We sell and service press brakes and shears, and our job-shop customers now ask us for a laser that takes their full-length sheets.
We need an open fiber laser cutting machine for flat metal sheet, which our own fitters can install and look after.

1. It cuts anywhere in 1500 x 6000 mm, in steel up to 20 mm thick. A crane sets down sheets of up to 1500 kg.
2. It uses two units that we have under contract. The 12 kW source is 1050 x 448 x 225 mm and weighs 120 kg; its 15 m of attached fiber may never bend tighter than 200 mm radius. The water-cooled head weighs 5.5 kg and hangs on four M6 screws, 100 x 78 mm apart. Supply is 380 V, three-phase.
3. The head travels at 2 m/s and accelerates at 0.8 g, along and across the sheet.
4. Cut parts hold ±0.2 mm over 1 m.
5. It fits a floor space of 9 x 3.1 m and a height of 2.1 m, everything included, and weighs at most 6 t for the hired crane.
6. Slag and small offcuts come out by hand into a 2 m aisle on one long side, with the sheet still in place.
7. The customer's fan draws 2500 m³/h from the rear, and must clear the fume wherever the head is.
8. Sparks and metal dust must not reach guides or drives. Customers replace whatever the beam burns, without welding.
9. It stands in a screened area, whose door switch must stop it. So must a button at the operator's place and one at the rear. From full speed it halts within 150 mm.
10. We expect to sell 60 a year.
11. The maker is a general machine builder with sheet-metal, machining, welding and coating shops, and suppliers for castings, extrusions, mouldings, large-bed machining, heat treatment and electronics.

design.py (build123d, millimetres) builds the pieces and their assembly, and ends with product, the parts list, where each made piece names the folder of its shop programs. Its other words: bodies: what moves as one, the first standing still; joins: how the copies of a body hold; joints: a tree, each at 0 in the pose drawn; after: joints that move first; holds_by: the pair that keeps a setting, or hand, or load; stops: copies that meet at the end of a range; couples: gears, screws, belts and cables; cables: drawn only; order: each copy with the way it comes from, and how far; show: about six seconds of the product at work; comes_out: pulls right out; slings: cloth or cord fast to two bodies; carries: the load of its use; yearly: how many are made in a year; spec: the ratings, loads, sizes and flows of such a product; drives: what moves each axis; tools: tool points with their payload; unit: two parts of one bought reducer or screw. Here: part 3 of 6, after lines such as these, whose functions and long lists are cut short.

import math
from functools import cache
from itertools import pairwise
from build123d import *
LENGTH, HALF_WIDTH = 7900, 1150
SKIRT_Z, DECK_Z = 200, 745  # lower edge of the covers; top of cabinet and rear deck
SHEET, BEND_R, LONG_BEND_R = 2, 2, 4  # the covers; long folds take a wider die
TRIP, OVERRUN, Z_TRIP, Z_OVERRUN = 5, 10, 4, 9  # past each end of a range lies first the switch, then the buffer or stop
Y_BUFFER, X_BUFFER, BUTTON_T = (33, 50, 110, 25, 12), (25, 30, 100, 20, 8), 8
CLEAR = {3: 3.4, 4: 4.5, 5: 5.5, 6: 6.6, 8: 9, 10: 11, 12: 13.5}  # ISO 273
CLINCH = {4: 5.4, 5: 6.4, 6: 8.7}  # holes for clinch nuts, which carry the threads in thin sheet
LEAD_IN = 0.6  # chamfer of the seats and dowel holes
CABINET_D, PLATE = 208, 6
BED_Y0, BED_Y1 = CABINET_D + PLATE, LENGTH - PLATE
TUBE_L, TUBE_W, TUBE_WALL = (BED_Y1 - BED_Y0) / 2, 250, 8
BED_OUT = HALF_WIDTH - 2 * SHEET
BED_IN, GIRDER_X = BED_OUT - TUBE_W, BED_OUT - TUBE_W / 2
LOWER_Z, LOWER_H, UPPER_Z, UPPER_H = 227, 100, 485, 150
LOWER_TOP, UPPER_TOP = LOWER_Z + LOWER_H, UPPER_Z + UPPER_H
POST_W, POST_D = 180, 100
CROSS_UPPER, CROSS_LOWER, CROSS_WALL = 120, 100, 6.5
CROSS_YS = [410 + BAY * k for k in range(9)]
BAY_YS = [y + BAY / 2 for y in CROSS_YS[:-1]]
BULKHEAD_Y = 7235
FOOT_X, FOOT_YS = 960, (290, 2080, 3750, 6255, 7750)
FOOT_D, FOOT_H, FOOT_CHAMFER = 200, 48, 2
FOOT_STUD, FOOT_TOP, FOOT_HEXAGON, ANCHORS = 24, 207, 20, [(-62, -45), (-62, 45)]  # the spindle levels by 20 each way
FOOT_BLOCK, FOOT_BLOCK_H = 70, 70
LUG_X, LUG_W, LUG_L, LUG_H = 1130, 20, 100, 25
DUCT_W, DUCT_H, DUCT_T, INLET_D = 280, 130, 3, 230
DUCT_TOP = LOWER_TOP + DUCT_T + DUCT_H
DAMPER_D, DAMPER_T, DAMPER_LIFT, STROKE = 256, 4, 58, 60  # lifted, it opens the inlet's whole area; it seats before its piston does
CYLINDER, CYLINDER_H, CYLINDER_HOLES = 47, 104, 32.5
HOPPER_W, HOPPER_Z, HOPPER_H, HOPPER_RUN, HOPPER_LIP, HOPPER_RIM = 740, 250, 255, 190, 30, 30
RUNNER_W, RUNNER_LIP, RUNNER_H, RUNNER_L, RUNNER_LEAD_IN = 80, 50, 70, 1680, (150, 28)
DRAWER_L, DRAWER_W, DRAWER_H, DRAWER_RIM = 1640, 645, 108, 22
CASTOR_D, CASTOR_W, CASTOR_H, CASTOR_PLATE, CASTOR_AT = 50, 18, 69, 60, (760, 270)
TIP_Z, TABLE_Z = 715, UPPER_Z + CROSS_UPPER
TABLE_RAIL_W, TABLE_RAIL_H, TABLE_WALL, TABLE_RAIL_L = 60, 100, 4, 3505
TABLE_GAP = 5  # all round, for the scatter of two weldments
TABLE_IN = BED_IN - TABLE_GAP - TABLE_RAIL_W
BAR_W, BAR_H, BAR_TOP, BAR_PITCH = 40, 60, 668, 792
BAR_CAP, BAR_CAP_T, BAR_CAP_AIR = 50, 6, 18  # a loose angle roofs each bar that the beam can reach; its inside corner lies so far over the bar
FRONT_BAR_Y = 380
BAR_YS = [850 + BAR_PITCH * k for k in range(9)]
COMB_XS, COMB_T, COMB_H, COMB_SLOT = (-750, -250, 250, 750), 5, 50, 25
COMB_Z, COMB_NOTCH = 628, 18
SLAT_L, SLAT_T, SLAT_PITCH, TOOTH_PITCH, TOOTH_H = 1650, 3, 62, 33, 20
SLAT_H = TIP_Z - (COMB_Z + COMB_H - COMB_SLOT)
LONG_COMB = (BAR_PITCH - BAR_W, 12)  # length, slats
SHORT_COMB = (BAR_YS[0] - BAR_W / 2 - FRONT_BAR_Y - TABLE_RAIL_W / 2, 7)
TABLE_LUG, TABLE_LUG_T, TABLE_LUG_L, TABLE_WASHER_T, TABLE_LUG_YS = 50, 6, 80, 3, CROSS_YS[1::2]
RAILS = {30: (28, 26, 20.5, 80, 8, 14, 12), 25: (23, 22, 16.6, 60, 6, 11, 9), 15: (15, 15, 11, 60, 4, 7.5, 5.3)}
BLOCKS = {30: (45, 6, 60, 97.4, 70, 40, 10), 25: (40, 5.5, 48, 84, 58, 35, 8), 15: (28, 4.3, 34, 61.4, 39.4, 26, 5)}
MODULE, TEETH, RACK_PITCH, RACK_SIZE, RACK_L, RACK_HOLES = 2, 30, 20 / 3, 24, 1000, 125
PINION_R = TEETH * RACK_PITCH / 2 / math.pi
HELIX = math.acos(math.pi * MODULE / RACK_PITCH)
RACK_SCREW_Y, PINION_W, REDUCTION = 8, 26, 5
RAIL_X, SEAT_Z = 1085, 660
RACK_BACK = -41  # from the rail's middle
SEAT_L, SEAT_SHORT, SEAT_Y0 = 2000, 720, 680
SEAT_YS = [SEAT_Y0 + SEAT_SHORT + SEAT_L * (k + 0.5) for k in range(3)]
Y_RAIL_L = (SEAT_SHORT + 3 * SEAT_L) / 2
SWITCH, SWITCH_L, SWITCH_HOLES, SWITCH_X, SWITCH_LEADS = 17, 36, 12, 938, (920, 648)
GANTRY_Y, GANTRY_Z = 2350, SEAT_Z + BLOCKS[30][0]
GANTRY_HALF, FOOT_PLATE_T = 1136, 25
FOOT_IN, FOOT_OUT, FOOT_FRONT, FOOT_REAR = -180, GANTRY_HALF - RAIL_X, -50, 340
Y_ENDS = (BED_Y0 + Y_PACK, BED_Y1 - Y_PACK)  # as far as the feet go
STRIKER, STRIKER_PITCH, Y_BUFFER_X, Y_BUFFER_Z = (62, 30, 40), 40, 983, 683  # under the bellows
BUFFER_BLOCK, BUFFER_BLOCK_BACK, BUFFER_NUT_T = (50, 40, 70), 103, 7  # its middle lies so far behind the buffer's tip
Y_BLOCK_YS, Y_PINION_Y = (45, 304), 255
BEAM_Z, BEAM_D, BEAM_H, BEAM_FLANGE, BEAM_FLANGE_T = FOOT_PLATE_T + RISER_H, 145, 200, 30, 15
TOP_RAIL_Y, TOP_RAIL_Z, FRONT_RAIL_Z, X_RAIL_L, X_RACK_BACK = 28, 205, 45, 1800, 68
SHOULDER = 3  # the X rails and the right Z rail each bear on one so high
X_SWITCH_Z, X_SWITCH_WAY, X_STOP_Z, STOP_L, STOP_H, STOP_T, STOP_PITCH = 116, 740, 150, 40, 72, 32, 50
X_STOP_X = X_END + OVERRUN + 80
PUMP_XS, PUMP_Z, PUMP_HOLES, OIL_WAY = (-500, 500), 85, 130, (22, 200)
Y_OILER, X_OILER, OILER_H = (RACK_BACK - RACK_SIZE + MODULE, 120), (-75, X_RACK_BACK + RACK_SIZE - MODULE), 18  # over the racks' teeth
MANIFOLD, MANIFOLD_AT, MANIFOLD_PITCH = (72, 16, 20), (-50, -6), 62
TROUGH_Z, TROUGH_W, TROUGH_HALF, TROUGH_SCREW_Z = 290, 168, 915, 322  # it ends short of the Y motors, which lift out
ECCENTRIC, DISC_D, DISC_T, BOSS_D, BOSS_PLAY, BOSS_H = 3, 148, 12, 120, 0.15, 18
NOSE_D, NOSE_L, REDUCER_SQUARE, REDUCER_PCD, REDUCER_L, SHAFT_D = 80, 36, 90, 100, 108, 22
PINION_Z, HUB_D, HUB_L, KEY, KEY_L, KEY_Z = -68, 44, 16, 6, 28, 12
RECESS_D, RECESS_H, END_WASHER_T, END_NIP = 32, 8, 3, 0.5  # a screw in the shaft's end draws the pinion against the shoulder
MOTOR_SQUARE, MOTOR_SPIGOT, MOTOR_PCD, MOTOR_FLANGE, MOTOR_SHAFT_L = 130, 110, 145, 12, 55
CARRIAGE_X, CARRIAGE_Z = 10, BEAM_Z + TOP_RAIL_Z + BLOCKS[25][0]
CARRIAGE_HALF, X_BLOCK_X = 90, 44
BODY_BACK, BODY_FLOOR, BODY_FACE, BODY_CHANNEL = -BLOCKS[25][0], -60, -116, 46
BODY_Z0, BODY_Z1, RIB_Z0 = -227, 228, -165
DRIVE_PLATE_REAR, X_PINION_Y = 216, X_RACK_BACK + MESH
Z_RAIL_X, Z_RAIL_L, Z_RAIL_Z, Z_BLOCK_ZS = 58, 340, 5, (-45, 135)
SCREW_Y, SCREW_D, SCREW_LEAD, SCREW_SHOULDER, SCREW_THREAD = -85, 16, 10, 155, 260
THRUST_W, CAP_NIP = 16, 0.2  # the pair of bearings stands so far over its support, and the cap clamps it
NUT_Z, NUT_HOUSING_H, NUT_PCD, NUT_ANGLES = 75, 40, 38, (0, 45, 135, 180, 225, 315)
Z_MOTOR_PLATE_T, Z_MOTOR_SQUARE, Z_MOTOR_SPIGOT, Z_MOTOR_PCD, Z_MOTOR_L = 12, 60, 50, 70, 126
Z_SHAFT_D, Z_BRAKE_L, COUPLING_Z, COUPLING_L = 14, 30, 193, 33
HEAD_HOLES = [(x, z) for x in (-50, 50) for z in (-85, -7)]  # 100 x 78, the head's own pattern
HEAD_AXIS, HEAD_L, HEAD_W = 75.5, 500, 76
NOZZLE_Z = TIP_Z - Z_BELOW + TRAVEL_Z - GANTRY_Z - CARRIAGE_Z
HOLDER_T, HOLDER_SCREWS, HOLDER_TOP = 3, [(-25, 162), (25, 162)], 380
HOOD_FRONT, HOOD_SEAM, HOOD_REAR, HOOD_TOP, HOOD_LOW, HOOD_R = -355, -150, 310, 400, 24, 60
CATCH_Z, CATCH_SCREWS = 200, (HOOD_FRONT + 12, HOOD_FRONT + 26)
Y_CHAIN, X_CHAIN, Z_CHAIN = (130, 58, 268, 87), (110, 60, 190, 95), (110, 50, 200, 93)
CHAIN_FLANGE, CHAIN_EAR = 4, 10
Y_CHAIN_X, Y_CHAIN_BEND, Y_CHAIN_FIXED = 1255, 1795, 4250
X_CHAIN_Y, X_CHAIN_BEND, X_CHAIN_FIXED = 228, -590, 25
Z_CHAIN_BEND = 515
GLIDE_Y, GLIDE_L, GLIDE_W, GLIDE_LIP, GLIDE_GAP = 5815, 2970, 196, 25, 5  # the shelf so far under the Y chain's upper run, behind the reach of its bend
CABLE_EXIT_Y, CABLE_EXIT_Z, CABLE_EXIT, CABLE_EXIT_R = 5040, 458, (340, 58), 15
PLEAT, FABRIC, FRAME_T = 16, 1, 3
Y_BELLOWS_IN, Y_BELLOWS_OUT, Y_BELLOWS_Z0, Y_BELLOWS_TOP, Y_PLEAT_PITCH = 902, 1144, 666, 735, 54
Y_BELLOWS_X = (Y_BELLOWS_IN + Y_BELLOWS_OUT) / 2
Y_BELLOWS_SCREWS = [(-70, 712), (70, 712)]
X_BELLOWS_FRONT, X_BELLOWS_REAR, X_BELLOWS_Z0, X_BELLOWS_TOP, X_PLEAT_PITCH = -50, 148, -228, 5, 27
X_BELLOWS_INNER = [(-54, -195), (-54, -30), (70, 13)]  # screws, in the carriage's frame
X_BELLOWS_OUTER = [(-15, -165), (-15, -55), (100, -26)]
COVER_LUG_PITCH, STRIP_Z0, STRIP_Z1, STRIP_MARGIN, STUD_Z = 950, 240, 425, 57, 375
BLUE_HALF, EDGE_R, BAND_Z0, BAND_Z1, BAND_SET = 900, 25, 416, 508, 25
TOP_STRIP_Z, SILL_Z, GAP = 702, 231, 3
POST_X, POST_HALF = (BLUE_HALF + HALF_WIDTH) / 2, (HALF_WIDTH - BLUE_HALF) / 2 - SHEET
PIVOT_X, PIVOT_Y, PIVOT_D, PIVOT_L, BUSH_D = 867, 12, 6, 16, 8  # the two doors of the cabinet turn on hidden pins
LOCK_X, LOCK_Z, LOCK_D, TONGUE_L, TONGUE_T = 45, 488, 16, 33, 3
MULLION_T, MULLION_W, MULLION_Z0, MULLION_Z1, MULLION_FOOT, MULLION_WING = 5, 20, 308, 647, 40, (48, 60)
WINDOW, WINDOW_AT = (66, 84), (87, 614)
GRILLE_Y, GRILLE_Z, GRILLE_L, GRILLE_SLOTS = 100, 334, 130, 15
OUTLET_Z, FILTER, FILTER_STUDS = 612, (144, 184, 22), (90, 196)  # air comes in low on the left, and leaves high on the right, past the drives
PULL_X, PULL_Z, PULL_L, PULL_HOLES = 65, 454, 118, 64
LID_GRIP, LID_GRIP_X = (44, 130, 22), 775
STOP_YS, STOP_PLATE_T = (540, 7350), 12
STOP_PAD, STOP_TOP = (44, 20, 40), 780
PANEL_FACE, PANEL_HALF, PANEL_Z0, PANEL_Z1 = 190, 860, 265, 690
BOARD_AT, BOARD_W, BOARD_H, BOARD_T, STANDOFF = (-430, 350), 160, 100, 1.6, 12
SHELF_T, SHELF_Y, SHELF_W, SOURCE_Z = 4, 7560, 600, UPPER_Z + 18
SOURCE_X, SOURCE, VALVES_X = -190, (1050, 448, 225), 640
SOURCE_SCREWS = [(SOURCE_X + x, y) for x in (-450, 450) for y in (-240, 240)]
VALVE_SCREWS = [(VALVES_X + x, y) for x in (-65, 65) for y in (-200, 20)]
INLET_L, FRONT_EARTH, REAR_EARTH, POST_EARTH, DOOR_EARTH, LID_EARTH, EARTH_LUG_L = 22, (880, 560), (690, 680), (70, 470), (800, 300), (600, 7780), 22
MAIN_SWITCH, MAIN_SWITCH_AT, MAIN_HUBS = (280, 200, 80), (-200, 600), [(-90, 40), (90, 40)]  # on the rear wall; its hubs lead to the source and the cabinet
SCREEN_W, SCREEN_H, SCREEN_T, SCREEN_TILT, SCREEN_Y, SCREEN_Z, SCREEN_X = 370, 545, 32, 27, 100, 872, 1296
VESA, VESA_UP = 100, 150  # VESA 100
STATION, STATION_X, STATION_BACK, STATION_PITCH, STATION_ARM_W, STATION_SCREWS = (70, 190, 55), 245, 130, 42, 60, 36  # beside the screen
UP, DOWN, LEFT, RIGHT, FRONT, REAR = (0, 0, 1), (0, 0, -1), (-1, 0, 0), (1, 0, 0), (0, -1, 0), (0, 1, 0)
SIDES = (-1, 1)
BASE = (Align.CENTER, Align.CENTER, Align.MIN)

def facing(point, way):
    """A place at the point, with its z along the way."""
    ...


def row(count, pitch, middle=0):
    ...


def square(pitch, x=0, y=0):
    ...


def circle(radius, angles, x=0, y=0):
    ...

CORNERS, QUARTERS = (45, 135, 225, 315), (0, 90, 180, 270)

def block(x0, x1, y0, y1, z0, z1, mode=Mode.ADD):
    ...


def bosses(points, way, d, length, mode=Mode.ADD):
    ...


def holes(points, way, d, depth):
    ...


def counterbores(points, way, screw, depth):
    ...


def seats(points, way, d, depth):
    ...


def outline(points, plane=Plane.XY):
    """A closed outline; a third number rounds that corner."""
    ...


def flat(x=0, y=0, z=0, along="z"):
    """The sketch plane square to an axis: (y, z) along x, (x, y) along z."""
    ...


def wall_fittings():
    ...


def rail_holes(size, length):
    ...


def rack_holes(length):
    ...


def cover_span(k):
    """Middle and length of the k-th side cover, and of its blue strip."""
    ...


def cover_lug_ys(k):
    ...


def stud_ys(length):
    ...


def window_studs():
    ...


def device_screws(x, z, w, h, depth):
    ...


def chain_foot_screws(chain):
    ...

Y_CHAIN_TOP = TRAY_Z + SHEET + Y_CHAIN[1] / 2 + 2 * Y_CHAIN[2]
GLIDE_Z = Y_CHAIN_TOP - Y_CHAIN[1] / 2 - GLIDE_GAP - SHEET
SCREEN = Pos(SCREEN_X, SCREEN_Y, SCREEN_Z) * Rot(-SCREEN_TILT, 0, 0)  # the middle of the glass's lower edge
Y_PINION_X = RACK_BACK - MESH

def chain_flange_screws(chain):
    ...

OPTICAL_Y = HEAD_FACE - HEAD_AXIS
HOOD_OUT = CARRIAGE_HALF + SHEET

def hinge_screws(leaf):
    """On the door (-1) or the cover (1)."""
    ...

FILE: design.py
@cache
def make_clinch_nut(d):
    outside, high = {4: (7.9, 2), 5: (8.7, 2), 6: (11, 4)}[d]
    with BuildPart() as nut:
        Cylinder(outside / 2, high, align=BASE)
        bosses([(0, 0, 0)], DOWN, CLINCH[d], 0.9)
        Hole(d / 2)
    return nut.part


@cache
def make_inlet(d, bore):
    """A fitting through a wall: its hexagon stands on z = 0, its thread points to -z."""
    with BuildPart() as inlet:
        with BuildSketch():
            RegularPolygon(d / 2 + 4, 6, major_radius=False)
        extrude(amount=6)
        bosses([(0, 0, 6)], UP, 0.8 * d, 10)
        bosses([(0, 0, 0)], DOWN, d, INLET_L)
        if bore:
            Hole(bore / 2)
    return inlet.part


@cache
def make_grommet(hole, wall):
    with BuildPart() as grommet:
        bosses([(0, 0, 0)], DOWN, hole, wall)
        bosses([(0, 0, 0)], UP, hole + 4, 2)
        with Locations((0, 0, -wall - 2)):  # the bead that snaps through
            Cone(hole / 2 - 0.5, hole / 2 + 0.8, 2, align=BASE)
        Hole(hole / 2 - 2)
    return grommet.part


@cache
def make_exit_grommet():
    w, h = CABLE_EXIT
    with BuildPart() as grommet:
        for grow, z0, z1 in ((2, 0, 2), (0, -SHEET, 0), (0.8, -SHEET - 2, -SHEET)):  # flange, neck, bead
            with BuildSketch(Plane.XY.offset(z0)):
                RectangleRounded(w + 2 * grow, h + 2 * grow, CABLE_EXIT_R + grow)
                RectangleRounded(w - 4, h - 4, CABLE_EXIT_R - 2, mode=Mode.SUBTRACT)
            extrude(amount=z1 - z0)
        chamfer(grommet.faces().sort_by(Axis.Z)[0].outer_wire().edges(), 1.3)
    return grommet.part


@cache
def make_earth_lug():
    with BuildPart() as lug:
        Cylinder(6, 1, align=BASE)
        block(0, 10, -3, 3, 0, 1)
        bosses([(9, 0, 3.2)], RIGHT, 6, EARTH_LUG_L - 9)
        Hole(6.4 / 2)
    return lug.part


def rail_section(size, play=0):
    w, h, waist = RAILS[size][0] / 2 + play, RAILS[size][1], RAILS[size][2] / 2 + play
    half = [(w, -play), (w, h * 0.45), (waist, h * 0.58), (waist, h * 0.68), (w, h * 0.8), (w, h * 0.95 + play), (w - h * 0.05, h + play)]
    return outline(half + [(-y, z) for y, z in half[::-1]], Plane.YZ)


@cache
def make_rail(size, length):
    w, h, waist, pitch, screw, head, sink = RAILS[size]
    with BuildPart() as rail:
        extrude(rail_section(size), length / 2, both=True)
        places = [(x, 0, h) for x in rail_holes(size, length)]
        holes(places, DOWN, CLEAR[screw], h)
        holes(places, DOWN, head, sink)
    return rail.part


@cache
def make_block(size):
    high, gap, wide, length, steel, pitch, deep = BLOCKS[size]
    with BuildPart() as part:
        block(-steel / 2, steel / 2, -wide / 2, wide / 2, gap, high)
        block(-length / 2, length / 2, -wide / 2 + 1, wide / 2 - 1, gap, high - 2)  # end caps with their seals
        extrude(rail_section(size, 0.15), length, both=True, mode=Mode.SUBTRACT)
        holes([(x, y, high) for x, y in square(pitch)], DOWN, RAILS[size][4], deep)
        holes([(x, 0, high - 2) for x in row(2, (length + steel) / 2)], DOWN, 4, 4)  # oil ports; the caps have others in their ends and sides
    return part.part


def tooth_half(height):
    """Half a rack tooth's width along the rack, at a height over the pitch line; it leaves the backlash."""
    return RACK_PITCH / 4 - 0.1 - height * math.tan(math.radians(20)) / math.cos(HELIX)


@cache
def make_rack(length):
    """Along x, its back on y = 0, its teeth toward +y."""
    pitch_line, lean = RACK_SIZE - MODULE, RACK_SIZE * math.tan(HELIX)
    root = pitch_line - 1.25 * MODULE
    xs = row(round(length / RACK_PITCH) + 4, RACK_PITCH)
    flank = [(x + s * tooth_half(y - pitch_line), y) for x in xs for s, y in ((-1, root), (-1, RACK_SIZE), (1, RACK_SIZE), (1, root))]
    with BuildPart() as rack:
        teeth = outline([(flank[0][0], 0), *flank, (flank[-1][0], 0)], flat(x=-lean / 2))
        extrude(teeth, math.hypot(lean, RACK_SIZE), dir=(lean, 0, RACK_SIZE))
        block(-length / 2, length / 2, 0, RACK_SIZE, 0, RACK_SIZE, Mode.INTERSECT)
        counterbores([(x, RACK_SCREW_Y, RACK_SIZE) for x in rack_holes(length)], DOWN, 6, RACK_SIZE)
    return rack.part


def keyway(z, length):
    block(-KEY / 2, KEY / 2, SHAFT_D / 2 - 3.5, SHAFT_D / 2 + 2.5, z, z + length, Mode.SUBTRACT)


@cache
def make_pinion():
    """A tooth points to +x at the height of the rack's middle."""
    pressure = math.atan(math.tan(math.radians(20)) / math.cos(HELIX))
    base = PINION_R * math.cos(pressure)
    involute = lambda a: math.tan(a) - a
    half = lambda r: (RACK_PITCH / 4 - 0.15) / PINION_R + involute(pressure) - involute(math.acos(min(base / r, 1)))
    radii = [PINION_R + MODULE * k for k in (-1.25, -0.4, 0.3, 1)]
    twist = math.tan(HELIX) / PINION_R  # radians a millimetre
    with BuildPart() as pinion:
        sections = []
        for z in (0, PINION_W / 4, PINION_W / 2, 3 * PINION_W / 4, PINION_W):
            turns = [(r, 2 * math.pi * k / TEETH + s * half(r) + twist * (z - 10)) for k in range(TEETH) for s in SIDES for r in radii[::-s]]
            sections.append(outline([(r * math.cos(a), r * math.sin(a)) for r, a in turns], flat(z=z)))
        loft(sections, ruled=True)
        bosses([(0, 0, PINION_W)], UP, HUB_D, HUB_L)
        Hole(SHAFT_D / 2)
        keyway(0, PINION_W + HUB_L)
        holes([(0, 0, 0)], UP, RECESS_D, RECESS_H)
        seats([(0, 0, PINION_W + HUB_L)], DOWN, SHAFT_D, HUB_L)
    return pinion.part


@cache
def make_key():
    with BuildPart() as key:
        block(-KEY / 2, KEY / 2, SHAFT_D / 2 - 3.5, SHAFT_D / 2 + 2.5, 0, KEY_L)
    return key.part


def square_body(size, cut, z0, z1):
    """A square with its corners cut off."""
    with BuildSketch(Plane.XY.offset(z0)) as section:
        Rectangle(size, size)
        chamfer(section.vertices(), cut)
    extrude(section.sketch, z1 - z0)


@cache
def make_reducer_case():
    with BuildPart() as case:
        bosses([(0, 0, 0)], DOWN, NOSE_D - 0.02, NOSE_L)
        square_body(REDUCER_SQUARE, 5, 0, 18)
        bosses([(0, 0, 18)], UP, REDUCER_SQUARE - 2, 46)
        square_body(MOTOR_SQUARE, 8, 64, REDUCER_L)
        holes([(0, 0, -NOSE_L)], UP, 35.1, NOSE_L + REDUCER_L)
        holes([(0, 0, -NOSE_L + 8)], UP, 60.2, NOSE_L + 20)
        holes([(0, 0, 42)], UP, 50.2, 10)
        holes([(0, 0, REDUCER_L)], DOWN, MOTOR_SPIGOT, 7)
        holes([(x, y, 0) for x, y in circle(REDUCER_PCD / 2, CORNERS)], UP, 6, 16)
        holes([(x, y, REDUCER_L) for x, y in circle(MOTOR_PCD / 2, CORNERS)], DOWN, 8, 18)
    return case.part

SHAFT_END = PINION_Z - DISC_T + RECESS_H + END_NIP


@cache
def make_reducer_output():
    """Output shaft and planet carrier."""
    with BuildPart() as shaft:
        bosses([(0, 0, SHAFT_END)], UP, SHAFT_D + 0.02, PINION_W + HUB_L - RECESS_H - END_NIP)  # tight in the pinion
        chamfer(shaft.edges().sort_by(Axis.Z)[0], LEAD_IN)
        bosses([(0, 0, PINION_Z - DISC_T + PINION_W + HUB_L)], UP, 35, 20)
        bosses([(0, 0, -NOSE_L + 8.1)], UP, 60, NOSE_L + 19.8)
        bosses([(0, 0, 20)], UP, 35, 15)
        keyway(PINION_Z - DISC_T + KEY_Z, KEY_L)
        holes([(0, 0, SHAFT_END)], UP, 8, 22)
    return shaft.part


@cache
def make_reducer_input():
    """Sun gear and clamp hub."""
    with BuildPart() as hub:
        bosses([(0, 0, 35.5)], UP, 35, 60)
        bosses([(0, 0, 42.1)], UP, 50, 9.8)
        holes([(0, 0, REDUCER_L - MOTOR_SHAFT_L)], UP, SHAFT_D, MOTOR_SHAFT_L)
    return hub.part


PLUG_L = 16


def plug_heights(size, length, brake=0):
    """Power, encoder and brake."""
    return length - 0.48 * size - brake, length - 0.13 * size, length - 0.25 * size - brake / 2


def servo_plug(size, z):
    bosses([(size * 0.35, 0, z)], RIGHT, size * 0.2, size * 0.15 + PLUG_L)


def servo_case(size, spigot, pcd, screw, flange, length, shaft, brake=0):
    """Stator and end shields; the plugs look toward +x."""
    with BuildPart() as case:
        square_body(size, size * 0.05, 0, flange)
        square_body(size, size * 0.3, flange, length - 0.25 * size - brake)
        bosses([(0, 0, 0)], DOWN, spigot - 0.02, size / 22)
        servo_plug(size, plug_heights(size, length, brake)[0])
        holes([(0, 0, -size / 22)], UP, shaft + 0.1, length)
        holes([(0, 0, flange + 4)], UP, 0.5 * size + 0.2, 0.5 * length)
        holes([(x, y, 0) for x, y in circle(pcd / 2, CORNERS)], UP, CLEAR[screw], flange)
    return case.part


@cache
def make_encoder(size, shaft):
    """In its cap, on the motor's tail; the origin lies at the top."""
    with BuildPart() as encoder:
        bosses([(0, 0, 0)], DOWN, 0.8 * size, 0.25 * size)
        servo_plug(size, plug_heights(size, 0)[1])
        holes([(0, 0, -4 - size / 22)], DOWN, shaft + 0.1, 0.25 * size)
    return encoder.part


@cache
def make_z_brake():
    """Spring-applied, between the stator and the encoder."""
    with BuildPart() as brake:
        top = Z_MOTOR_L - 0.25 * Z_MOTOR_SQUARE
        square_body(Z_MOTOR_SQUARE, Z_MOTOR_SQUARE * 0.3, top - Z_BRAKE_L, top)
        servo_plug(Z_MOTOR_SQUARE, plug_heights(Z_MOTOR_SQUARE, Z_MOTOR_L, Z_BRAKE_L)[2])
        holes([(0, 0, top)], DOWN, Z_SHAFT_D + 0.1, Z_BRAKE_L)
    return brake.part


def servo_rotor(size, flange, length, shaft, reach):
    with BuildPart() as rotor:
        bosses([(0, 0, -reach)], UP, shaft, reach + length - size / 22 - 6)
        bosses([(0, 0, flange + 4.1)], UP, 0.5 * size, 0.5 * length - 0.2)
    return rotor.part


@cache
def make_motor_case(length):
    return servo_case(MOTOR_SQUARE, MOTOR_SPIGOT, MOTOR_PCD, 8, MOTOR_FLANGE, length, SHAFT_D)


@cache
def make_motor_rotor(length):
    return servo_rotor(MOTOR_SQUARE, MOTOR_FLANGE, length, SHAFT_D, MOTOR_SHAFT_L)


@cache
def make_z_motor_case():
    return servo_case(Z_MOTOR_SQUARE, Z_MOTOR_SPIGOT, Z_MOTOR_PCD, 5, 7, Z_MOTOR_L, Z_SHAFT_D, Z_BRAKE_L)


@cache
def make_z_motor_rotor():
    return servo_rotor(Z_MOTOR_SQUARE, 7, Z_MOTOR_L, Z_SHAFT_D, 30)


@cache
def make_ball_screw():
    """Its shoulder lies on z = 0, the fixed journal and the drive end above, the thread below."""
    with BuildPart() as screw:
        bosses([(0, 0, 0)], DOWN, SCREW_D, SCREW_THREAD)
        bosses([(0, 0, 0)], UP, 12, 36)
        bosses([(0, 0, 36)], UP, 10, 15)
        bosses([(0, 0, -SCREW_THREAD)], DOWN, 10.01, 11)  # tight in the tail bearing
    return screw.part


@cache
def make_ball_nut():
    with BuildPart() as nut:
        Cylinder(48 / 2, 10, align=BASE)
        Box(48, 40, 10, align=BASE, mode=Mode.INTERSECT)
        holes([(x, y, 0) for x, y in circle(NUT_PCD / 2, NUT_ANGLES)], UP, CLEAR[5], 10)
        bosses([(0, 0, 0)], DOWN, 28 - 0.02, 47)
        Hole(SCREW_D / 2 + 0.05)
    return nut.part


@cache
def make_coupling():
    with BuildPart() as coupling:
        Cylinder(15, COUPLING_L, align=BASE)
        holes([(0, 0, 0)], UP, 10, 14)
        holes([(0, 0, COUPLING_L)], DOWN, 14, 17)
        with BuildSketch(Plane.XY.offset(14)):  # disc pack between the hubs
            Circle(16)
            Circle(13, mode=Mode.SUBTRACT)
        extrude(amount=3, mode=Mode.SUBTRACT)
    return coupling.part


@cache
def make_switch():
    """An inductive switch that lies on z = 0, along y, and senses over the middle of its top."""
    with BuildPart() as switch:
        Box(SWITCH, SWITCH_L, SWITCH, align=BASE)
        places = [(0, y, SWITCH) for y in row(2, SWITCH_HOLES)]
        holes(places, DOWN, CLEAR[3], SWITCH)
        holes(places, DOWN, 6, 5)
    return switch.part


@cache
def make_buffer(d, stroke, length, button, rod):
    """Its tip lies at the origin, its threaded body toward -z."""
    with BuildPart() as buffer:
        bosses([(0, 0, 0)], DOWN, button, BUTTON_T)
        fillet(buffer.edges().sort_by(Axis.Z)[-1], 2)
        bosses([(0, 0, -BUTTON_T)], DOWN, rod, stroke)
        bosses([(0, 0, -BUTTON_T - stroke)], DOWN, d, length)
    return buffer.part


@cache
def make_foot():
    """The pad of a levelling foot: it stands still, and the spindle turns in it. Two holes take floor anchors."""
    with BuildPart() as foot:
        Cylinder(FOOT_D / 2, FOOT_H, align=BASE)
        chamfer(foot.edges().filter_by(GeomType.CIRCLE), FOOT_CHAMFER)
        holes([(0, 0, FOOT_H)], DOWN, FOOT_STUD + 0.2, FOOT_H / 2)
        holes([(x, y, 0) for x, y in ANCHORS], UP, CLEAR[12], FOOT_H)
    return foot.part


@cache
def make_foot_stud():
    with BuildPart() as spindle:
        bosses([(0, 0, FOOT_H / 2)], UP, FOOT_STUD, FOOT_TOP - FOOT_H / 2)
        with BuildSketch(Plane.XY.offset(FOOT_H + 2)):
            RegularPolygon(36 / 2, 6, major_radius=False)
        extrude(amount=FOOT_HEXAGON)
    return spindle.part


@cache
def make_oiler():
    """A metering nozzle that drips on a rack's teeth; its hollow stud points to -z."""
    with BuildPart() as oiler:
        with BuildSketch():
            RegularPolygon(10 / 2, 6, major_radius=False)
        extrude(amount=12)
        bosses([(0, 0, 0)], UP, 4, OILER_H)
        bosses([(0, 0, 0)], DOWN, 6, 10)
        Hole(1)
    return oiler.part


def manifold_ports():
    return row(7, 7.5)


@cache
def make_oil_manifold():
    with BuildPart() as part:
        Box(*MANIFOLD, align=BASE)
        holes([(x, 0, 0) for x in row(2, MANIFOLD_PITCH)], UP, CLEAR[4], MANIFOLD[2])
        holes([(x, 0, MANIFOLD[2]) for x in manifold_ports()], DOWN, 4, 6)
    return part.part


@cache
def make_castor():
    """Stands on z = 0."""
    axle, half = CASTOR_D / 2, CASTOR_PLATE / 2
    with BuildPart() as castor:
        block(-half, half, -half, half, CASTOR_H - 2, CASTOR_H)
        for s in SIDES:
            extrude(outline([(-17, CASTOR_H), (-8, axle - 8, 6), (8, axle - 8, 6), (17, CASTOR_H)], Plane.XZ.offset(s * (CASTOR_W / 2 + 3))), 1, both=True)
        bosses([(0, -CASTOR_W / 2, axle)], REAR, CASTOR_D, CASTOR_W)
        bosses([(0, -CASTOR_W / 2 - 7, axle)], REAR, 10, CASTOR_W + 14)
    return castor.part


@cache
def make_cylinder_body():
    with BuildPart() as body:
        square_body(CYLINDER, 3, 0, CYLINDER_H)
        holes([(0, 0, 0)], UP, 12.1, 12)
        holes([(0, 0, 12)], UP, 32.1, 12 + STROKE)
        holes([(x, y, 0) for x, y in square(CYLINDER_HOLES)], UP, 6, 16)
    return body.part


ROD_OUT = DUCT_TOP - LOWER_TOP


@cache
def make_cylinder_rod():
    with BuildPart() as rod:
        piston = 12 + STROKE - 1
        bosses([(0, 0, -ROD_OUT)], UP, 12, ROD_OUT + piston)
        bosses([(0, 0, piston)], UP, 32, 12)
        holes([(0, 0, -ROD_OUT)], UP, 8, 14)
    return rod.part


@cache
def make_cutting_head():
    """About the optical axis, from the nozzle's tip."""
    w, back = HEAD_W / 2, HEAD_AXIS
    with BuildPart() as head:
        square_body(HEAD_W - 4, 12, 100, 410)
        for z0, z1 in ((150, 178), (340, 366)):  # window drawers
            block(-w + 10, w - 10, -w - 2, 0, z0, z1)
            bosses([(s * 20, -w - 2, (z0 + z1) / 2) for s in SIDES], FRONT, 11, 8)
        block(-20, 20, -w, 0, 200, 320)
        block(-w, w, 30, back, 222, 325)  # focus motor and its driver
        block(-w, w, 38, back, 325, 450)
        for x, z in HEAD_HOLES:
            block(0, x * 1.2, back - 12, back, z - NOZZLE_Z - 9, z - NOZZLE_Z + 9)
        holes([(x, back, z - NOZZLE_Z) for x, z in HEAD_HOLES], FRONT, 6.5, 12)
        bosses([(0, 0, 410)], UP, 45, 62)  # QBH socket
        bosses([(0, 0, 472)], UP, 36, HEAD_L - 472)
        for x, y, z in HEAD_PORTS:  # elbows for water and gas, plugs for control and height sensor
            bosses([(math.copysign(w - 4, x), y, z - 18)], (x, 0, 0), 12, abs(x) - w + 10)
            bosses([(x, y, z)], DOWN, 13, 25)
        for x, y, z in QBH_PORTS:  # water for the fiber's plug
            bosses([(x, -15, z - 18)], FRONT, 12, -y - 9)
            bosses([(x, y, z)], DOWN, 13, 25)
        holes([(0, 0, 100)], UP, 27, 50)  # beam path below the window
        holes([(0, 0, 100)], UP, 40, 10)
    return head.part


HEAD_PORTS = [(50, 0, 390), (50, 18, 300), (50, -18, 160), (-50, 14, 160), (-50, 50, 440)]
QBH_PORTS = [(-10, -40, 470), (10, -40, 470)]


@cache
def make_sensing_cone():
    with BuildPart() as cone:
        revolve(outline([(4, 22), (19, 22), (19, 36), (16, 36), (16, 42), (30, 100), (20, 100), (20, 110), (13, 110)], Plane.XZ), Axis.Z)
        holes([(0, 0, 22)], UP, 11, 8)
    return cone.part


@cache
def make_nozzle():
    with BuildPart() as nozzle:
        revolve(outline([(1, 0), (2.5, 0), (14, 14), (14, 22), (5.5, 22), (5.5, 28), (4, 28)], Plane.XZ), Axis.Z)
    return nozzle.part


def pleats(length, pitch, section):
    """A folded way cover along z, between its two end frames. section gives its outline, drawn in by so much."""
    count = 2 * round(length / pitch)
    zs = [FRAME_T + k * (length - 2 * FRAME_T) / count for k in range(count + 1)]
    loft([outline(section(PLEAT * (k % 2)), flat(z=z)) for k, z in enumerate(zs)], ruled=True)


@cache
def make_y_bellows(length):
    w = (Y_BELLOWS_OUT - Y_BELLOWS_IN) / 2

    def section(e):
        outer = [(w - e, Y_BELLOWS_Z0), (w - e, Y_BELLOWS_TOP - e), (e - w, Y_BELLOWS_TOP - e), (e - w, Y_BELLOWS_Z0)]
        return outer + [(x - math.copysign(FABRIC, x), max(z - FABRIC, Y_BELLOWS_Z0)) for x, z in outer[::-1]]

    with BuildPart() as cover:
        pleats(length, Y_PLEAT_PITCH, section)
        for z in (0, length - FRAME_T):
            block(-w, w, Y_BELLOWS_Z0, Y_BELLOWS_TOP, z, z + FRAME_T)
            block(-w + 22, w - 22, Y_BELLOWS_Z0, GANTRY_Z - 1, z, z + FRAME_T, Mode.SUBTRACT)
            holes([(x, y, z) for x, y in Y_BELLOWS_SCREWS], UP, CLEAR[5], FRAME_T)
    return cover.part


@cache
def make_x_bellows(side):
    length = GANTRY_HALF - CARRIAGE_HALF - side * CARRIAGE_X
    y0, y1, z0, z1 = X_BELLOWS_FRONT, X_BELLOWS_REAR, X_BELLOWS_Z0, X_BELLOWS_TOP

    def section(e):
        return [(y0 + e, z0), (y0 + e + FABRIC, z0), (y0 + e + FABRIC, z1 - e - FABRIC), (y1, z1 - e - FABRIC), (y1, z1 - e), (y0 + e, z1 - e)]

    with BuildPart() as cover:
        pleats(length, X_PLEAT_PITCH, section)
        extrude(outline([(y0 - 12, z0), (y0 + 18, z0), (y0 + 18, -12), (y1, -12), (y1, 22), (y0 - 12, 22)]), FRAME_T, dir=UP)
        extrude(outline([(y0, z0), (-SHOULDER - 1, z0), (-SHOULDER - 1, -35), (y1, -35), (y1, z1), (y0, z1)], flat(z=length - FRAME_T)), FRAME_T, dir=UP)
        holes([(y, z, 0) for y, z in X_BELLOWS_INNER], UP, CLEAR[5], FRAME_T)
        holes([(y, z, length) for y, z in X_BELLOWS_OUTER], DOWN, CLEAR[5], FRAME_T)
        if side < 0:
            mirror(about=Plane.XY, mode=Mode.REPLACE)
    return cover.part


@cache
def make_chain(chain, fixed, moving, foot):
    """An energy chain that bends about the origin, toward -x. The fixed run lies at -y and is `fixed` long, the moving run at +y; z is across.
    Its ends have flanges, but with foot the fixed end has feet."""
    wide, high, radius, pitch = chain
    links = round(math.pi * radius / pitch)
    run = lambda length: [length * k / max(round(length / pitch), 1) for k in range(1, max(round(length / pitch), 1) + 1)]
    turns = [math.pi * k / links for k in range(links + 1)]

    def line(out):
        r = radius + out
        return [(x, -r) for x in run(fixed)[::-1]] + [(-r * math.sin(a), -r * math.cos(a)) for a in turns] + [(x, r) for x in run(moving)]

    def band(half):
        ends = lambda points: [points[0], *points[len(run(fixed)):-len(run(moving))], points[-1]]
        return outline(ends(line(half)) + ends(line(-half))[::-1])

    with BuildPart() as part:
        extrude(band(high / 2), wide / 2 - 2, both=True)
        for x, y in [(moving, radius)] + [(fixed, -radius)] * (not foot):
            block(x - CHAIN_FLANGE, x, y - high / 2, y + high / 2, -wide / 2 - 2 * CHAIN_EAR, wide / 2 + 2 * CHAIN_EAR)
            holes([(x, y, z) for z, v in chain_flange_screws(chain)], LEFT, CLEAR[5], CHAIN_FLANGE)
        if foot:
            y = -radius - high / 2
            block(fixed - 45, fixed - 5, y, y + CHAIN_FLANGE, -wide / 2 - 2 * CHAIN_EAR + 2, wide / 2 + 2 * CHAIN_EAR - 2)
            holes([(fixed - 25, y, z) for z in chain_foot_screws(chain)], REAR, CLEAR[5], CHAIN_FLANGE)
        bosses([(x, y, -wide / 2) for x, y in line(0)[1:-1]], UP, 0.42 * high, wide)  # pivots
        extrude(band(high / 2 - 4), wide / 2 - 6, both=True, mode=Mode.SUBTRACT)
        with Locations(*[(x, y, 0) for s in SIDES for x, y in line(s * high / 2)[1:-1]]):  # gaps between the crossbars
            Box(10, 10, wide - 20, mode=Mode.SUBTRACT)
    return part.part


@cache
def make_device(w, h, depth):
    """A unit of the electrical panel, on two lugs, with a terminal strip along its lower edge."""
    with BuildPart() as unit:
        block(-w / 2, w / 2, -depth + 12, 0, -h / 2, h / 2)
        block(-w / 2 + 4, w / 2 - 4, -depth, 0, -h / 2 + 28, h / 2 - 8)
        for x, z in device_screws(0, 0, w, h, depth):
            block(x - 8, x + 8, -3, 0, z - 8, z + 8)
            holes([(x, 0, z)], FRONT, CLEAR[4], 3)
    return unit.part


def footed(size, screws):
    """A case on a base flange."""
    l, w, h = size
    Box(l, w, h, align=BASE)
    block(min(x for x, y in screws) - 12, max(x for x, y in screws) + 12, min(y for x, y in screws) - 12, max(y for x, y in screws) + 12, 0, 4)
    holes([(x, y, 0) for x, y in screws], UP, CLEAR[6], 4)


@cache
def make_laser_source():
    with BuildPart() as source:
        footed(SOURCE, [(x - SOURCE_X, y) for x, y in SOURCE_SCREWS])
        bosses([(SOURCE[0] / 2, 120, 150)], RIGHT, 34, 40)  # fiber outlet
        bosses([(SOURCE[0] / 2, y, 60) for y in (-150, -90)], RIGHT, 32, 30)  # cooling water
    return source.part


VALVES_Y = -90


@cache
def make_gas_valves():
    with BuildPart() as valves:
        footed((100, 190, 40), [(x - VALVES_X, y - VALVES_Y) for x, y in VALVE_SCREWS])
        bosses([(0, y, 40) for y in (-60, 0)], UP, 36, 60)  # oxygen and nitrogen solenoids
        block(-25, 25, 35, 85, 40, 130)  # proportional valve
    return valves.part


@cache
def make_oil_pump():
    with BuildPart() as pump:
        block(-PUMP_HOLES / 2 - 10, PUMP_HOLES / 2 + 10, 0, 3, -12, 12)
        block(-52, 52, 0, 90, -22, 22)
        block(-48, 48, 4, 134, -66, -22)  # a flat tank, over the beam's flange
        bosses([(30, 134, -40)], REAR, 24, TROUGH_W + 34 - 134)  # the filler neck rises behind the chain's trough
        bosses([(30, TROUGH_W + 24, -54)], UP, 30, 70)
        holes([(x, 0, 0) for x in row(2, PUMP_HOLES)], REAR, CLEAR[6], 3)
    return pump.part


@cache
def make_panel_switch(head, high):
    """A 22 mm panel unit: its head stands over z = 0."""
    with BuildPart() as unit:
        bosses([(0, 0, 0)], UP, 30, 8)
        bosses([(0, 0, 8)], UP, head, high)
        fillet(unit.edges().sort_by(Axis.Z)[-1], 4)
        bosses([(0, 0, 0)], DOWN, 22, 45)
    return unit.part


@cache
def make_main_switch():
    """A switch box, with its back on z = 0 and y up. The supply comes in from below."""
    w, h, depth = MAIN_SWITCH
    with BuildPart() as box:
        with BuildSketch():
            RectangleRounded(w, h, 8)
        extrude(amount=depth)
        bosses([(-70, 30, depth)], UP, 66, 6)  # the handle takes a padlock
        block(-78, -62, -15, 75, depth, depth + 26)
        block(0, 120, -30, 50, depth, depth + 8)  # window over the breakers
        bosses([(0, -h / 2, depth / 2)], FRONT, 50, 36)
        bosses([(-x, z, 0) for x, z in MAIN_HUBS], DOWN, 40, INLET_L)
        holes([(-x, z, -INLET_L) for x, z in MAIN_HUBS], UP, 28, INLET_L)
    return box.part


@cache
def make_flow_switch():
    with BuildPart() as switch:
        add(make_inlet(20, 0))
        block(-14, 14, -14, 14, 6, 46)
        bosses([(0, 0, 46)], UP, 16, 10)
        Hole(8 / 2)
    return switch.part


def station_places():
    """From below: the emission lamp, the laser's key, the reset button and the stop button."""
    return row(4, STATION_PITCH, -4)


@cache
def make_control_station():
    w, h, depth = STATION
    lamp, key, reset, stop = station_places()
    with BuildPart() as box:
        with BuildSketch():
            RectangleRounded(w, h, 6)
        extrude(amount=depth)
        bosses([(0, y, depth) for y in (lamp, key, reset)], UP, 29, 8)
        block(-1.5, 1.5, key - 10, key + 10, depth, depth + 18)
        holes([(0, stop, depth)], DOWN, 22, 47)
        holes([(0, y, 0) for y in row(2, STATION_SCREWS)], UP, 4, 10)
    return box.part


@cache
def make_filter(fan):
    w, h, depth = FILTER
    with BuildPart() as frame:
        Box(w, FILTER_STUDS[1] + 16, 3, align=BASE)
        Box(w, h, depth, align=BASE)
        Box(w - 8, h - 8, depth - 2, align=BASE, mode=Mode.SUBTRACT)
        holes([(x, y, 0) for x in row(2, FILTER_STUDS[0]) for y in row(2, FILTER_STUDS[1])], UP, CLEAR[5], 3)
        if fan:
            block(-70, 70, -70, 70, depth, depth + 50)
            holes([(0, 0, 0)], UP, 134, depth + 50)
            bosses([(0, 0, depth + 6)], UP, 50, 44)
            with Locations((0, 0, depth + 48)), GridLocations(9, 0, 15, 1):  # finger guard
                Box(2, 140, 2, align=BASE)
        else:
            with GridLocations(0, 44, 1, 4):
                Box(w - 8, 40, depth, align=BASE, mode=Mode.SUBTRACT)
    return frame.part


@cache
def make_pivot_pin():
    """Its head lies under z = 0, and its knurled neck is clinched in the sheet."""
    with BuildPart() as pin:
        bosses([(0, 0, 0)], UP, PIVOT_D, PIVOT_L)
        chamfer(pin.edges().sort_by(Axis.Z)[-1], LEAD_IN)
        bosses([(0, 0, 0)], UP, PIVOT_D + 0.08, SHEET)
        bosses([(0, 0, 0)], DOWN, PIVOT_D + 2, 1)
    return pin.part


@cache
def make_pivot_bush():
    """Its flange fills the gap over or under a door."""
    with BuildPart() as bush:
        bosses([(0, 0, 0)], UP, 14, GAP - 0.5)
        bosses([(0, 0, 0)], DOWN, BUSH_D + 0.05, 8)
        Hole(PIVOT_D / 2 + 0.05)
    return bush.part


LOCK_BACK = SHEET + MULLION_T


@cache
def make_lock_barrel():
    with BuildPart() as barrel:
        bosses([(0, 0, 0)], UP, 22, 3)
        bosses([(0, 0, 0)], DOWN, LOCK_D, LOCK_BACK - 0.2)
        Hole(10.1 / 2)
        holes([(0, 0, 3)], DOWN, 14.1, 2)
    return barrel.part


@cache
def make_lock_spindle():
    with BuildPart() as spindle:
        bosses([(0, 0, 1)], UP, 14, 2)
        bosses([(0, 0, 1)], DOWN, 10, LOCK_BACK + 1)
        block(-3.4, 3.4, -3.4, 3.4, -LOCK_BACK - TONGUE_T + 0.2, -LOCK_BACK)
        block(-1, 1, -4, 4, 1, 3, Mode.SUBTRACT)  # for the key
        holes([(0, 0, -LOCK_BACK - TONGUE_T)], UP, 4, 9)
    return spindle.part


@cache
def make_lock_tongue():
    """It points to +x."""
    with BuildPart() as tongue:
        with BuildSketch(Plane.XY.offset(-LOCK_BACK)):
            with Locations(((TONGUE_L - 9) / 2, 0)):
                RectangleRounded(TONGUE_L + 9, 18, 4)
            Rectangle(6.85, 6.85, mode=Mode.SUBTRACT)
        extrude(amount=-TONGUE_T)
        chamfer(tongue.faces().sort_by(Axis.Z)[-1].outer_wire().edges(), 1.5)
    return tongue.part


@cache
def make_lid_grip():
    """A recessed handle; the fingers go under its ledge."""
    w, l, depth = LID_GRIP
    with BuildPart() as grip:
        with BuildSketch():
            RectangleRounded(w + 16, l + 16, 10)
        extrude(amount=1.5)
        with BuildSketch():
            RectangleRounded(w, l, 6)
        extrude(amount=-depth)
        block(-w / 2 + 2, w / 2 - 2, -l / 2 + 5, l / 2 - 5, 1.5 - depth, 0, Mode.SUBTRACT)
        block(-w / 2 + 2, w / 2 - 16, -l / 2 + 5, l / 2 - 5, 0, 1.5, Mode.SUBTRACT)
    return grip.part


@cache
def make_pull():
    with BuildPart() as pull:
        with BuildSketch(Plane.XZ):
            RectangleRounded(PULL_L, 26, 4)
        extrude(amount=12)
        block(*row(2, PULL_HOLES - 10), -6, 0, -13, 4, Mode.SUBTRACT)
        holes([(x, 0, 0) for x in row(2, PULL_HOLES)], FRONT, 4, 9)
    return pull.part


HINGE_UP, HINGE_T, HINGE_W = 6, 4, 22


@cache
def make_hinge_leaf(leaf):
    """About its pin; the leaf lies on x = HINGE_UP, toward y of its sign."""
    with BuildPart() as part:
        block(HINGE_UP - HINGE_T, HINGE_UP, leaf * 6.2, leaf * 40, -HINGE_W / 2, HINGE_W / 2)
        for z0, z1 in [(-11, -4.1), (4.1, 11)] if leaf > 0 else [(-4, 4)]:
            bosses([(0, 0, z0)], UP, 2 * HINGE_UP - 0.4, z1 - z0)
            block(HINGE_UP - HINGE_T, HINGE_UP - 0.2, 0, leaf * 8, z0, z1)
        if leaf > 0:  # stops the door at a right angle
            block(-10, -7.5, -2, 4, -11, 11)
            for z0, z1 in ((-11, -4.1), (4.1, 11)):
                block(-8, -4, -2, 4, z0, z1)
        bosses([(0, 0, -11)], UP, 4 if leaf > 0 else 4.1, HINGE_W, Mode.ADD if leaf > 0 else Mode.SUBTRACT)
        holes([(0, y - HOOD_SEAM, 0) for y, z in hinge_screws(leaf)[:2]], RIGHT, CLEAR[4], HINGE_UP)
    return part.part


@cache
def make_catch():
    with BuildPart() as part:
        block(-14, 0, 0, 34, -20, 20)
        holes([(0, y - HOOD_FRONT - SHEET, 0) for y in CATCH_SCREWS], LEFT, 4, 10)
    return part.part


@cache
def make_screen():
    with BuildPart() as screen:
        with BuildSketch(Plane.XZ):
            with Locations((0, SCREEN_H / 2)):
                RectangleRounded(SCREEN_W, SCREEN_H, 16)
        extrude(amount=-SCREEN_T)
        block(-SCREEN_W / 2 + 10, SCREEN_W / 2 - 10, 0, 2, 10, SCREEN_H - 10, Mode.SUBTRACT)
        holes([(x, SCREEN_T, z) for x, z in square(VESA, 0, VESA_UP)], FRONT, 4, 10)
    return screen.part


@cache
def make_screen_glass():
    with BuildPart() as glass:
        block(-SCREEN_W / 2 + 11.5, SCREEN_W / 2 - 11.5, 0, 2, 11.5, SCREEN_H - 11.5)
    return glass.part


@cache
def make_keyboard():
    with BuildPart() as keyboard:
        with BuildSketch():
            RectangleRounded(320, 112, 6)
        extrude(amount=10)
        with Locations((0, 0, 10)), GridLocations(19, 19, 16, 5):
            Box(16, 16, 4, align=BASE)
    return keyboard.part


@cache
def make_mouse():
    with BuildPart() as mouse:
        with BuildSketch():
            SlotOverall(104, 60, rotation=90)
        extrude(amount=32)
        fillet(mouse.edges().group_by(Axis.Z)[-1], 24)
    return mouse.part


# ---------------------------------------------------------------- places
GANTRY = Pos(0, GANTRY_Y, GANTRY_Z)
BEAM = GANTRY * Pos(0, 0, BEAM_Z)
CARRIAGE = GANTRY * Pos(CARRIAGE_X, 0, CARRIAGE_Z)
BALL_SCREW = CARRIAGE * Pos(0, SCREW_Y, 0)
THRUST_TOP = BALL_SCREW * Pos(0, 0, SCREW_SHOULDER + THRUST_W)
HEAD = CARRIAGE * Pos(0, OPTICAL_Y, NOZZLE_Z)
HINGE = CARRIAGE * Pos(-HOOD_OUT - HINGE_UP, HOOD_SEAM, 0)
BOARD = Plane((BOARD_AT[0], PANEL_FACE + SHEET - STANDOFF, BOARD_AT[1]), RIGHT, FRONT).location
SHELF = Pos(0, SHELF_Y, SOURCE_Z)
GLIDE = Pos(Y_CHAIN_X, GLIDE_Y, GLIDE_Z)
DAMPERS = [Pos(0, y, DUCT_TOP) for y in BAY_YS]
CYLINDERS = [facing((0, y, LOWER_TOP), DOWN) for y in BAY_YS]
TURN = {-1: Rot(0, 0, 180), 1: Rot(0, 0, 0)}
QUARTER = Rot(0, 0, 90)
ON_FRONT = Plane((0, 0, 0), UP, FRONT).location  # upright, on a face that looks forward


def at(frame, points, way):
    return [frame * facing(p, way) for p in points]


def mesh_angle(gap):
    """Turns a pinion so that a tooth stands in the rack's gap, which lies so far along the rack."""
    return math.degrees((gap % RACK_PITCH) / PINION_R)


# Left Y, right Y and X drive: the pinion's axis on the plate, with +x toward the rack
DRIVES = [GANTRY * Pos(s * (RAIL_X + Y_PINION_X), Y_PINION_Y, FOOT_PLATE_T) * TURN[s] for s in SIDES] + [CARRIAGE * Pos(0, X_PINION_Y, FOOT_PLATE_T) * Rot(0, 0, -90)]
RACK_GAP = SEAT_Y0 + SEAT_SHORT - GANTRY_Y - Y_PINION_Y
SHAFTS = [drive * Rot(0, 0, mesh_angle(gap)) for drive, gap in zip(DRIVES, (-RACK_GAP, RACK_GAP, -CARRIAGE_X))]
DISCS = [drive * turn * Pos(0, -ECCENTRIC) for drive, turn in zip(DRIVES, (TURN[-1], TURN[1], TURN[-1]))]
MOTORS = [drive * Pos(0, 0, DISC_T + REDUCER_L) * turn for drive, turn in zip(DRIVES, (TURN[-1], TURN[-1], TURN[1]))]
Z_MOTOR = BALL_SCREW * Pos(0, 0, BODY_Z1 + Z_MOTOR_PLATE_T) * QUARTER

Y_RAILS = [Pos(s * RAIL_X, SEAT_Y0 + Y_RAIL_L * (k + 0.5), SEAT_Z) * QUARTER for s in SIDES for k in range(2)]
X_RAILS = [BEAM * Pos(0, TOP_RAIL_Y, TOP_RAIL_Z), BEAM * Pos(0, 0, FRONT_RAIL_Z) * Rot(90, 0, 0)]
Z_RAILS = [CARRIAGE * Pos(s * Z_RAIL_X, BODY_FACE, Z_RAIL_Z) * ON_FRONT for s in SIDES]
y_rack = lambda s, y: Pos(s * (RAIL_X + RACK_BACK), SEAT_Y0 + SEAT_SHORT + y, SEAT_Z) * Rot(0, 0, 90 * s)
Y_RACKS = [y_rack(s, RACK_L * (k + 0.5)) for s in SIDES for k in range(6)]
SHORT_RACKS = [y_rack(s, -RACK_L / 4) for s in SIDES]
X_RACKS = [BEAM * Pos(s * RACK_L / 2, X_RACK_BACK, BEAM_H) for s in SIDES]
Y_SWITCH_YS = (Y_ENDS[0] - TRIP, Y_ENDS[1] + TRIP)
Y_SWITCHES = [Pos(s * SWITCH_X, y, GANTRY_Z - 3 - SWITCH) for s in SIDES for y in Y_SWITCH_YS]
STOPS = [Pos(s * (BED_OUT + SHEET), y) * TURN[e] for s in SIDES for e, y in zip(SIDES, STOP_YS)]
STOP_PADS = [Pos(s * (BED_OUT + SHEET - STOP_PAD[0] / 2), y, STOP_TOP) * TURN[e] for s in SIDES for e, y in zip(SIDES, STOP_YS)]
Y_BUFFERS = [facing((s * Y_BUFFER_X, y + e * OVERRUN, Y_BUFFER_Z), (0, -e, 0)) for s in SIDES for e, y in zip(SIDES, Y_ENDS)]
X_STOPS = [BEAM * Pos(s * X_STOP_X, 0, X_STOP_Z) for s in SIDES]
LUG_YS = [y for k in range(3) for y in cover_lug_ys(k)]
STUDS = [(s, cover_span(k)[2] + y) for s in SIDES for k in range(3) for y in stud_ys(cover_span(k)[3])]
FEET = [Pos(s * FOOT_X, y) * TURN[s] for s in SIDES for y in FOOT_YS]
COMB_YS = [(a + b) / 2 for a, b in pairwise(BAR_YS)]
SHORT_COMB_Y = BAR_YS[0] - BAR_W / 2 - SHORT_COMB[0] / 2
SLAT_YS = row(SHORT_COMB[1], SLAT_PITCH, SHORT_COMB_Y) + [y for middle in COMB_YS for y in row(LONG_COMB[1], SLAT_PITCH, middle)]
TABLE_LUGS = [Pos(s * (TABLE_IN - TABLE_LUG / 2), y, TABLE_Z) * TURN[-s] for s in SIDES for y in TABLE_LUG_YS]
Y_BELLOWS_L = (GANTRY_Y + FOOT_FRONT - BED_Y0, BED_Y1 - GANTRY_Y - FOOT_REAR)
y_bellows = lambda y: [Plane((s * Y_BELLOWS_X, y, 0), RIGHT, FRONT).location for s in SIDES]
x_bellows = lambda s: [CARRIAGE * Plane((s * CARRIAGE_HALF, 0, 0), REAR, RIGHT).location]
Y_LOOP = Plane((Y_CHAIN_X, Y_CHAIN_BEND, Y_CHAIN_TOP - Y_CHAIN[2]), REAR, RIGHT).location
X_LOOP = Plane((X_CHAIN_BEND, GANTRY_Y + X_CHAIN_Y, GANTRY_Z + TROUGH_Z + X_CHAIN[1] / 2 + X_CHAIN[2]), RIGHT, FRONT).location
Z_LOOP = CARRIAGE * Plane((0, OPTICAL_Y + Z_CHAIN[2], Z_CHAIN_BEND), DOWN, LEFT).location
Y_RUNS = (Y_CHAIN_FIXED - Y_CHAIN_BEND, GANTRY_Y + FOOT_REAR - Y_CHAIN_BEND)
X_RUNS = (X_CHAIN_FIXED - X_CHAIN_BEND, CARRIAGE_X - HOOD_OUT - X_CHAIN_BEND)
Z_RUNS = (Z_CHAIN_BEND - HOOD_TOP, Z_CHAIN_BEND - HOLDER_TOP)
cover = lambda k, s: [Pos(s * (BED_OUT + SHEET), cover_span(k)[0])]
strip = lambda k: [Pos(s * (BED_OUT + SHEET), cover_span(k)[2]) * TURN[s] for s in SIDES]

upper = lambda end, s: [Pos(s * GIRDER_X, BED_Y0 + TUBE_L * (end + 0.5), UPPER_Z + UPPER_H / 2)]
STATION_AT = SCREEN * Plane((STATION_X, STATION_BACK, VESA_UP), RIGHT, FRONT).location
on_rear = lambda xz, y=LENGTH: Plane((xz[0], y, xz[1]), LEFT, REAR).location
FILTERS = [Plane((s * (HALF_WIDTH - SHEET), GRILLE_Y, z), (0, -s, 0), (-s, 0, 0)).location for s, z in zip(SIDES, (GRILLE_Z, OUTLET_Z))]
LOCKS = [Plane((s * LOCK_X, BAND_SET, LOCK_Z), (-s, 0, 0), FRONT).location for s in SIDES]
pivots = lambda low, high: [facing((s * PIVOT_X, PIVOT_Y, z), way) for s in SIDES for z, way in (low, high)]
EARTHS = [Plane((x, y, z), DOWN, FRONT).location for (x, z), y in ((FRONT_EARTH, CABINET_D), (REAR_EARTH, BED_Y1))]
EARTHS += [Plane((HALF_WIDTH - SHEET, *POST_EARTH), DOWN, LEFT).location, Plane((*LID_EARTH, DECK_Z), RIGHT, DOWN).location]
EARTHS += [Plane((s * DOOR_EARTH[0], BAND_SET + SHEET, DOOR_EARTH[1]), UP, REAR).location for s in SIDES]
EARTH_LUGS = [place * Pos(0, 0, 0.7) for place in EARTHS]  # the toothed washer lies under the lug, and bites the wall
inlet_nuts = lambda size: [facing((x, BED_Y1, z), FRONT) for d, places in wall_fittings() for x, z in places if d == size]

AT = {
    "Lower tube": [Pos(s * GIRDER_X, BED_Y0 + TUBE_L * (k + 0.5), LOWER_Z + LOWER_H / 2) for s in SIDES for k in range(2)],
    "Upper tube front left": upper(0, -1), "Upper tube rear left": upper(1, -1), "Upper tube front right": upper(0, 1), "Upper tube rear right": upper(1, 1),
    "Post": [Pos(s * (BED_IN + POST_W / 2), y, (LOWER_TOP + UPPER_Z) / 2) for s in SIDES for y in [*CROSS_YS, FOOT_YS[-1]]],
    "Lower cross tube": [Pos(0, y, LOWER_Z + CROSS_LOWER / 2) for y in CROSS_YS],
    "Upper cross tube": [Pos(0, y, UPPER_Z + CROSS_UPPER / 2) for y in CROSS_YS],
    "Front wall": [Pos(0, CABINET_D)], "Rear wall": [Pos(0, BED_Y1)], "Bulkhead": [Pos(0, BULKHEAD_Y)], "Source shelf": [SHELF],
    "Rail seat": [Pos(s * RAIL_X, y, SEAT_Z) * TURN[s] for s in SIDES for y in SEAT_YS],
    "Short seat left": [Pos(-RAIL_X, SEAT_Y0 + SEAT_SHORT / 2, SEAT_Z)], "Short seat right": [Pos(RAIL_X, SEAT_Y0 + SEAT_SHORT / 2, SEAT_Z)],
    "Cover lug": [Pos(s * LUG_X, y, z) for z in (UPPER_TOP, LOWER_Z - LUG_H) for s in SIDES for y in LUG_YS],
    "Switch pad": [Pos(s * SWITCH_X, y, UPPER_TOP) for s in SIDES for y in Y_SWITCH_YS],
    "Buffer block": [Pos(s * Y_BUFFER_X, y + e * (OVERRUN + BUFFER_BLOCK_BACK), UPPER_TOP) for s in SIDES for e, y in zip(SIDES, Y_ENDS)],
    "Foot block": [foot * Pos(0, 0, LOWER_Z - FOOT_BLOCK_H) for foot in FEET], "Foot": FEET, "Foot stud": FEET,
    "Foot nut": [foot * Pos(0, 0, LOWER_Z - FOOT_BLOCK_H - 12) for foot in FEET],
    "Duct floor": [Pos(0, y, LOWER_TOP) for y in CROSS_YS[1::2]], "Tail floor": [Pos(0, (CROSS_YS[-1] + BED_Y1) / 2, LOWER_TOP)],
    "Duct": [Pos(0, y, LOWER_TOP + DUCT_T) for y in CROSS_YS[1::2]],
    "Duct tail": [Pos(0, (CROSS_YS[-1] + BED_Y1) / 2, LOWER_TOP + DUCT_T)], "Duct end": [Pos(0, CROSS_YS[0], LOWER_TOP)],
    "Damper": DAMPERS, "Damper cylinder": CYLINDERS, "Damper rod": CYLINDERS,
    "Tube shield": [Pos((a + b) / 2, y, TABLE_Z) for y in CROSS_YS[1:-1] for a, b in pairwise(COMB_XS)],
    "Duct roof": [Pos(0, y, HOPPER_Z + HOPPER_H + HOPPER_LIP) for y in BAY_YS],
    "Hopper": [Pos(s * (BED_IN - HOPPER_W / 2), y, HOPPER_Z) * TURN[s] for s in SIDES for y in BAY_YS],
    "Drawer runner": [Pos((DRAWER_L - RUNNER_L) / 2, y, LOWER_Z) for y in CROSS_YS], "Drawer stop": [Pos(DRAWER_L / 2, y, LOWER_Z) for y in CROSS_YS],
    "Plenum tray": [Pos(0, y) * TURN[s] for s in SIDES for y in BAY_YS],
    "Slag drawer": [Pos(0, y, CASTOR_H + DRAWER_H) for y in BAY_YS],
    "Castor": [Pos(s * CASTOR_AT[0], y + e * CASTOR_AT[1]) for y in BAY_YS for s in SIDES for e in SIDES],
    "Table rail": [Pos(s * (TABLE_IN + TABLE_RAIL_W / 2), BED_Y0 + TABLE_GAP + TABLE_RAIL_L * (k + 0.5), TABLE_Z + TABLE_RAIL_H / 2) for s in SIDES for k in range(2)],
    "Table front bar": [Pos(0, FRONT_BAR_Y, TABLE_Z + TABLE_RAIL_H / 2)],
    "Table bar": [Pos(0, y, BAR_TOP - BAR_H / 2) for y in BAR_YS], "Table lug": TABLE_LUGS, "Table washer": [lug * Pos(0, 0, TABLE_LUG_T) for lug in TABLE_LUGS],
    "Short comb": [Pos(x, SHORT_COMB_Y, COMB_Z) for x in COMB_XS], "Comb": [Pos(x, y, COMB_Z) for y in COMB_YS for x in COMB_XS],
    "Slat": [Pos(0, y, TIP_Z - SLAT_H) for y in SLAT_YS],
    "Bar cap": [Pos(0, y, BAR_TOP + BAR_CAP_AIR + BAR_CAP_T * math.sqrt(2)) * Rot(-135, 0, 0) for y in BAR_YS[:-1]],
    "Y rail": Y_RAILS, "Y rack": Y_RACKS, "Short rack": SHORT_RACKS, "Y switch": Y_SWITCHES,
    "Side cover front left": cover(0, -1), "Side cover middle left": cover(1, -1), "Side cover rear left": cover(2, -1),
    "Side cover front right": cover(0, 1), "Side cover middle right": cover(1, 1), "Side cover rear right": cover(2, 1),
    "Long side strip": strip(0), "Side strip": strip(1) + strip(2),
    "Strip nut": [facing((s * BED_OUT, y, STUD_Z), (-s, 0, 0)) for s, y in STUDS],
    "Post top": [Pos(s * POST_X, 0) for s in SIDES], "Post base": [Pos(s * POST_X, 0) for s in SIDES],
    "Post side left": [Pos(SHEET / 2 - HALF_WIDTH, 0)], "Post side right": [Pos(HALF_WIDTH - SHEET / 2, 0)],
    "Window plate": [Pos(SHEET - HALF_WIDTH, *WINDOW_AT)], "Window nut": at(Pos(2 * SHEET - HALF_WIDTH, 0), [(0, y, z) for y, z in window_studs()], RIGHT),
    "Exit grommet": [Plane((BED_OUT + SHEET, CABLE_EXIT_Y, CABLE_EXIT_Z), REAR, RIGHT).location],
    "Band": [Pos(s * POST_X, 0) for s in SIDES], "Post cheek": [Pos(s * (BLUE_HALF + SHEET / 2), 0) for s in SIDES], "Top strip": [Pos(0, 0)], "Sill": [Pos(0, 0)],
    "Filter fan": FILTERS[:1], "Outlet filter": FILTERS[1:], "Filter nut": [p * Pos(x, y, 3) for p in FILTERS for x in row(2, FILTER_STUDS[0]) for y in row(2, FILTER_STUDS[1])],
    "Door back left": [Pos(0, 0)], "Door back right": [Pos(0, 0)], "Pull": [Pos(PULL_X, BAND_SET, PULL_Z)], "Mullion": [Pos(0, 0)],
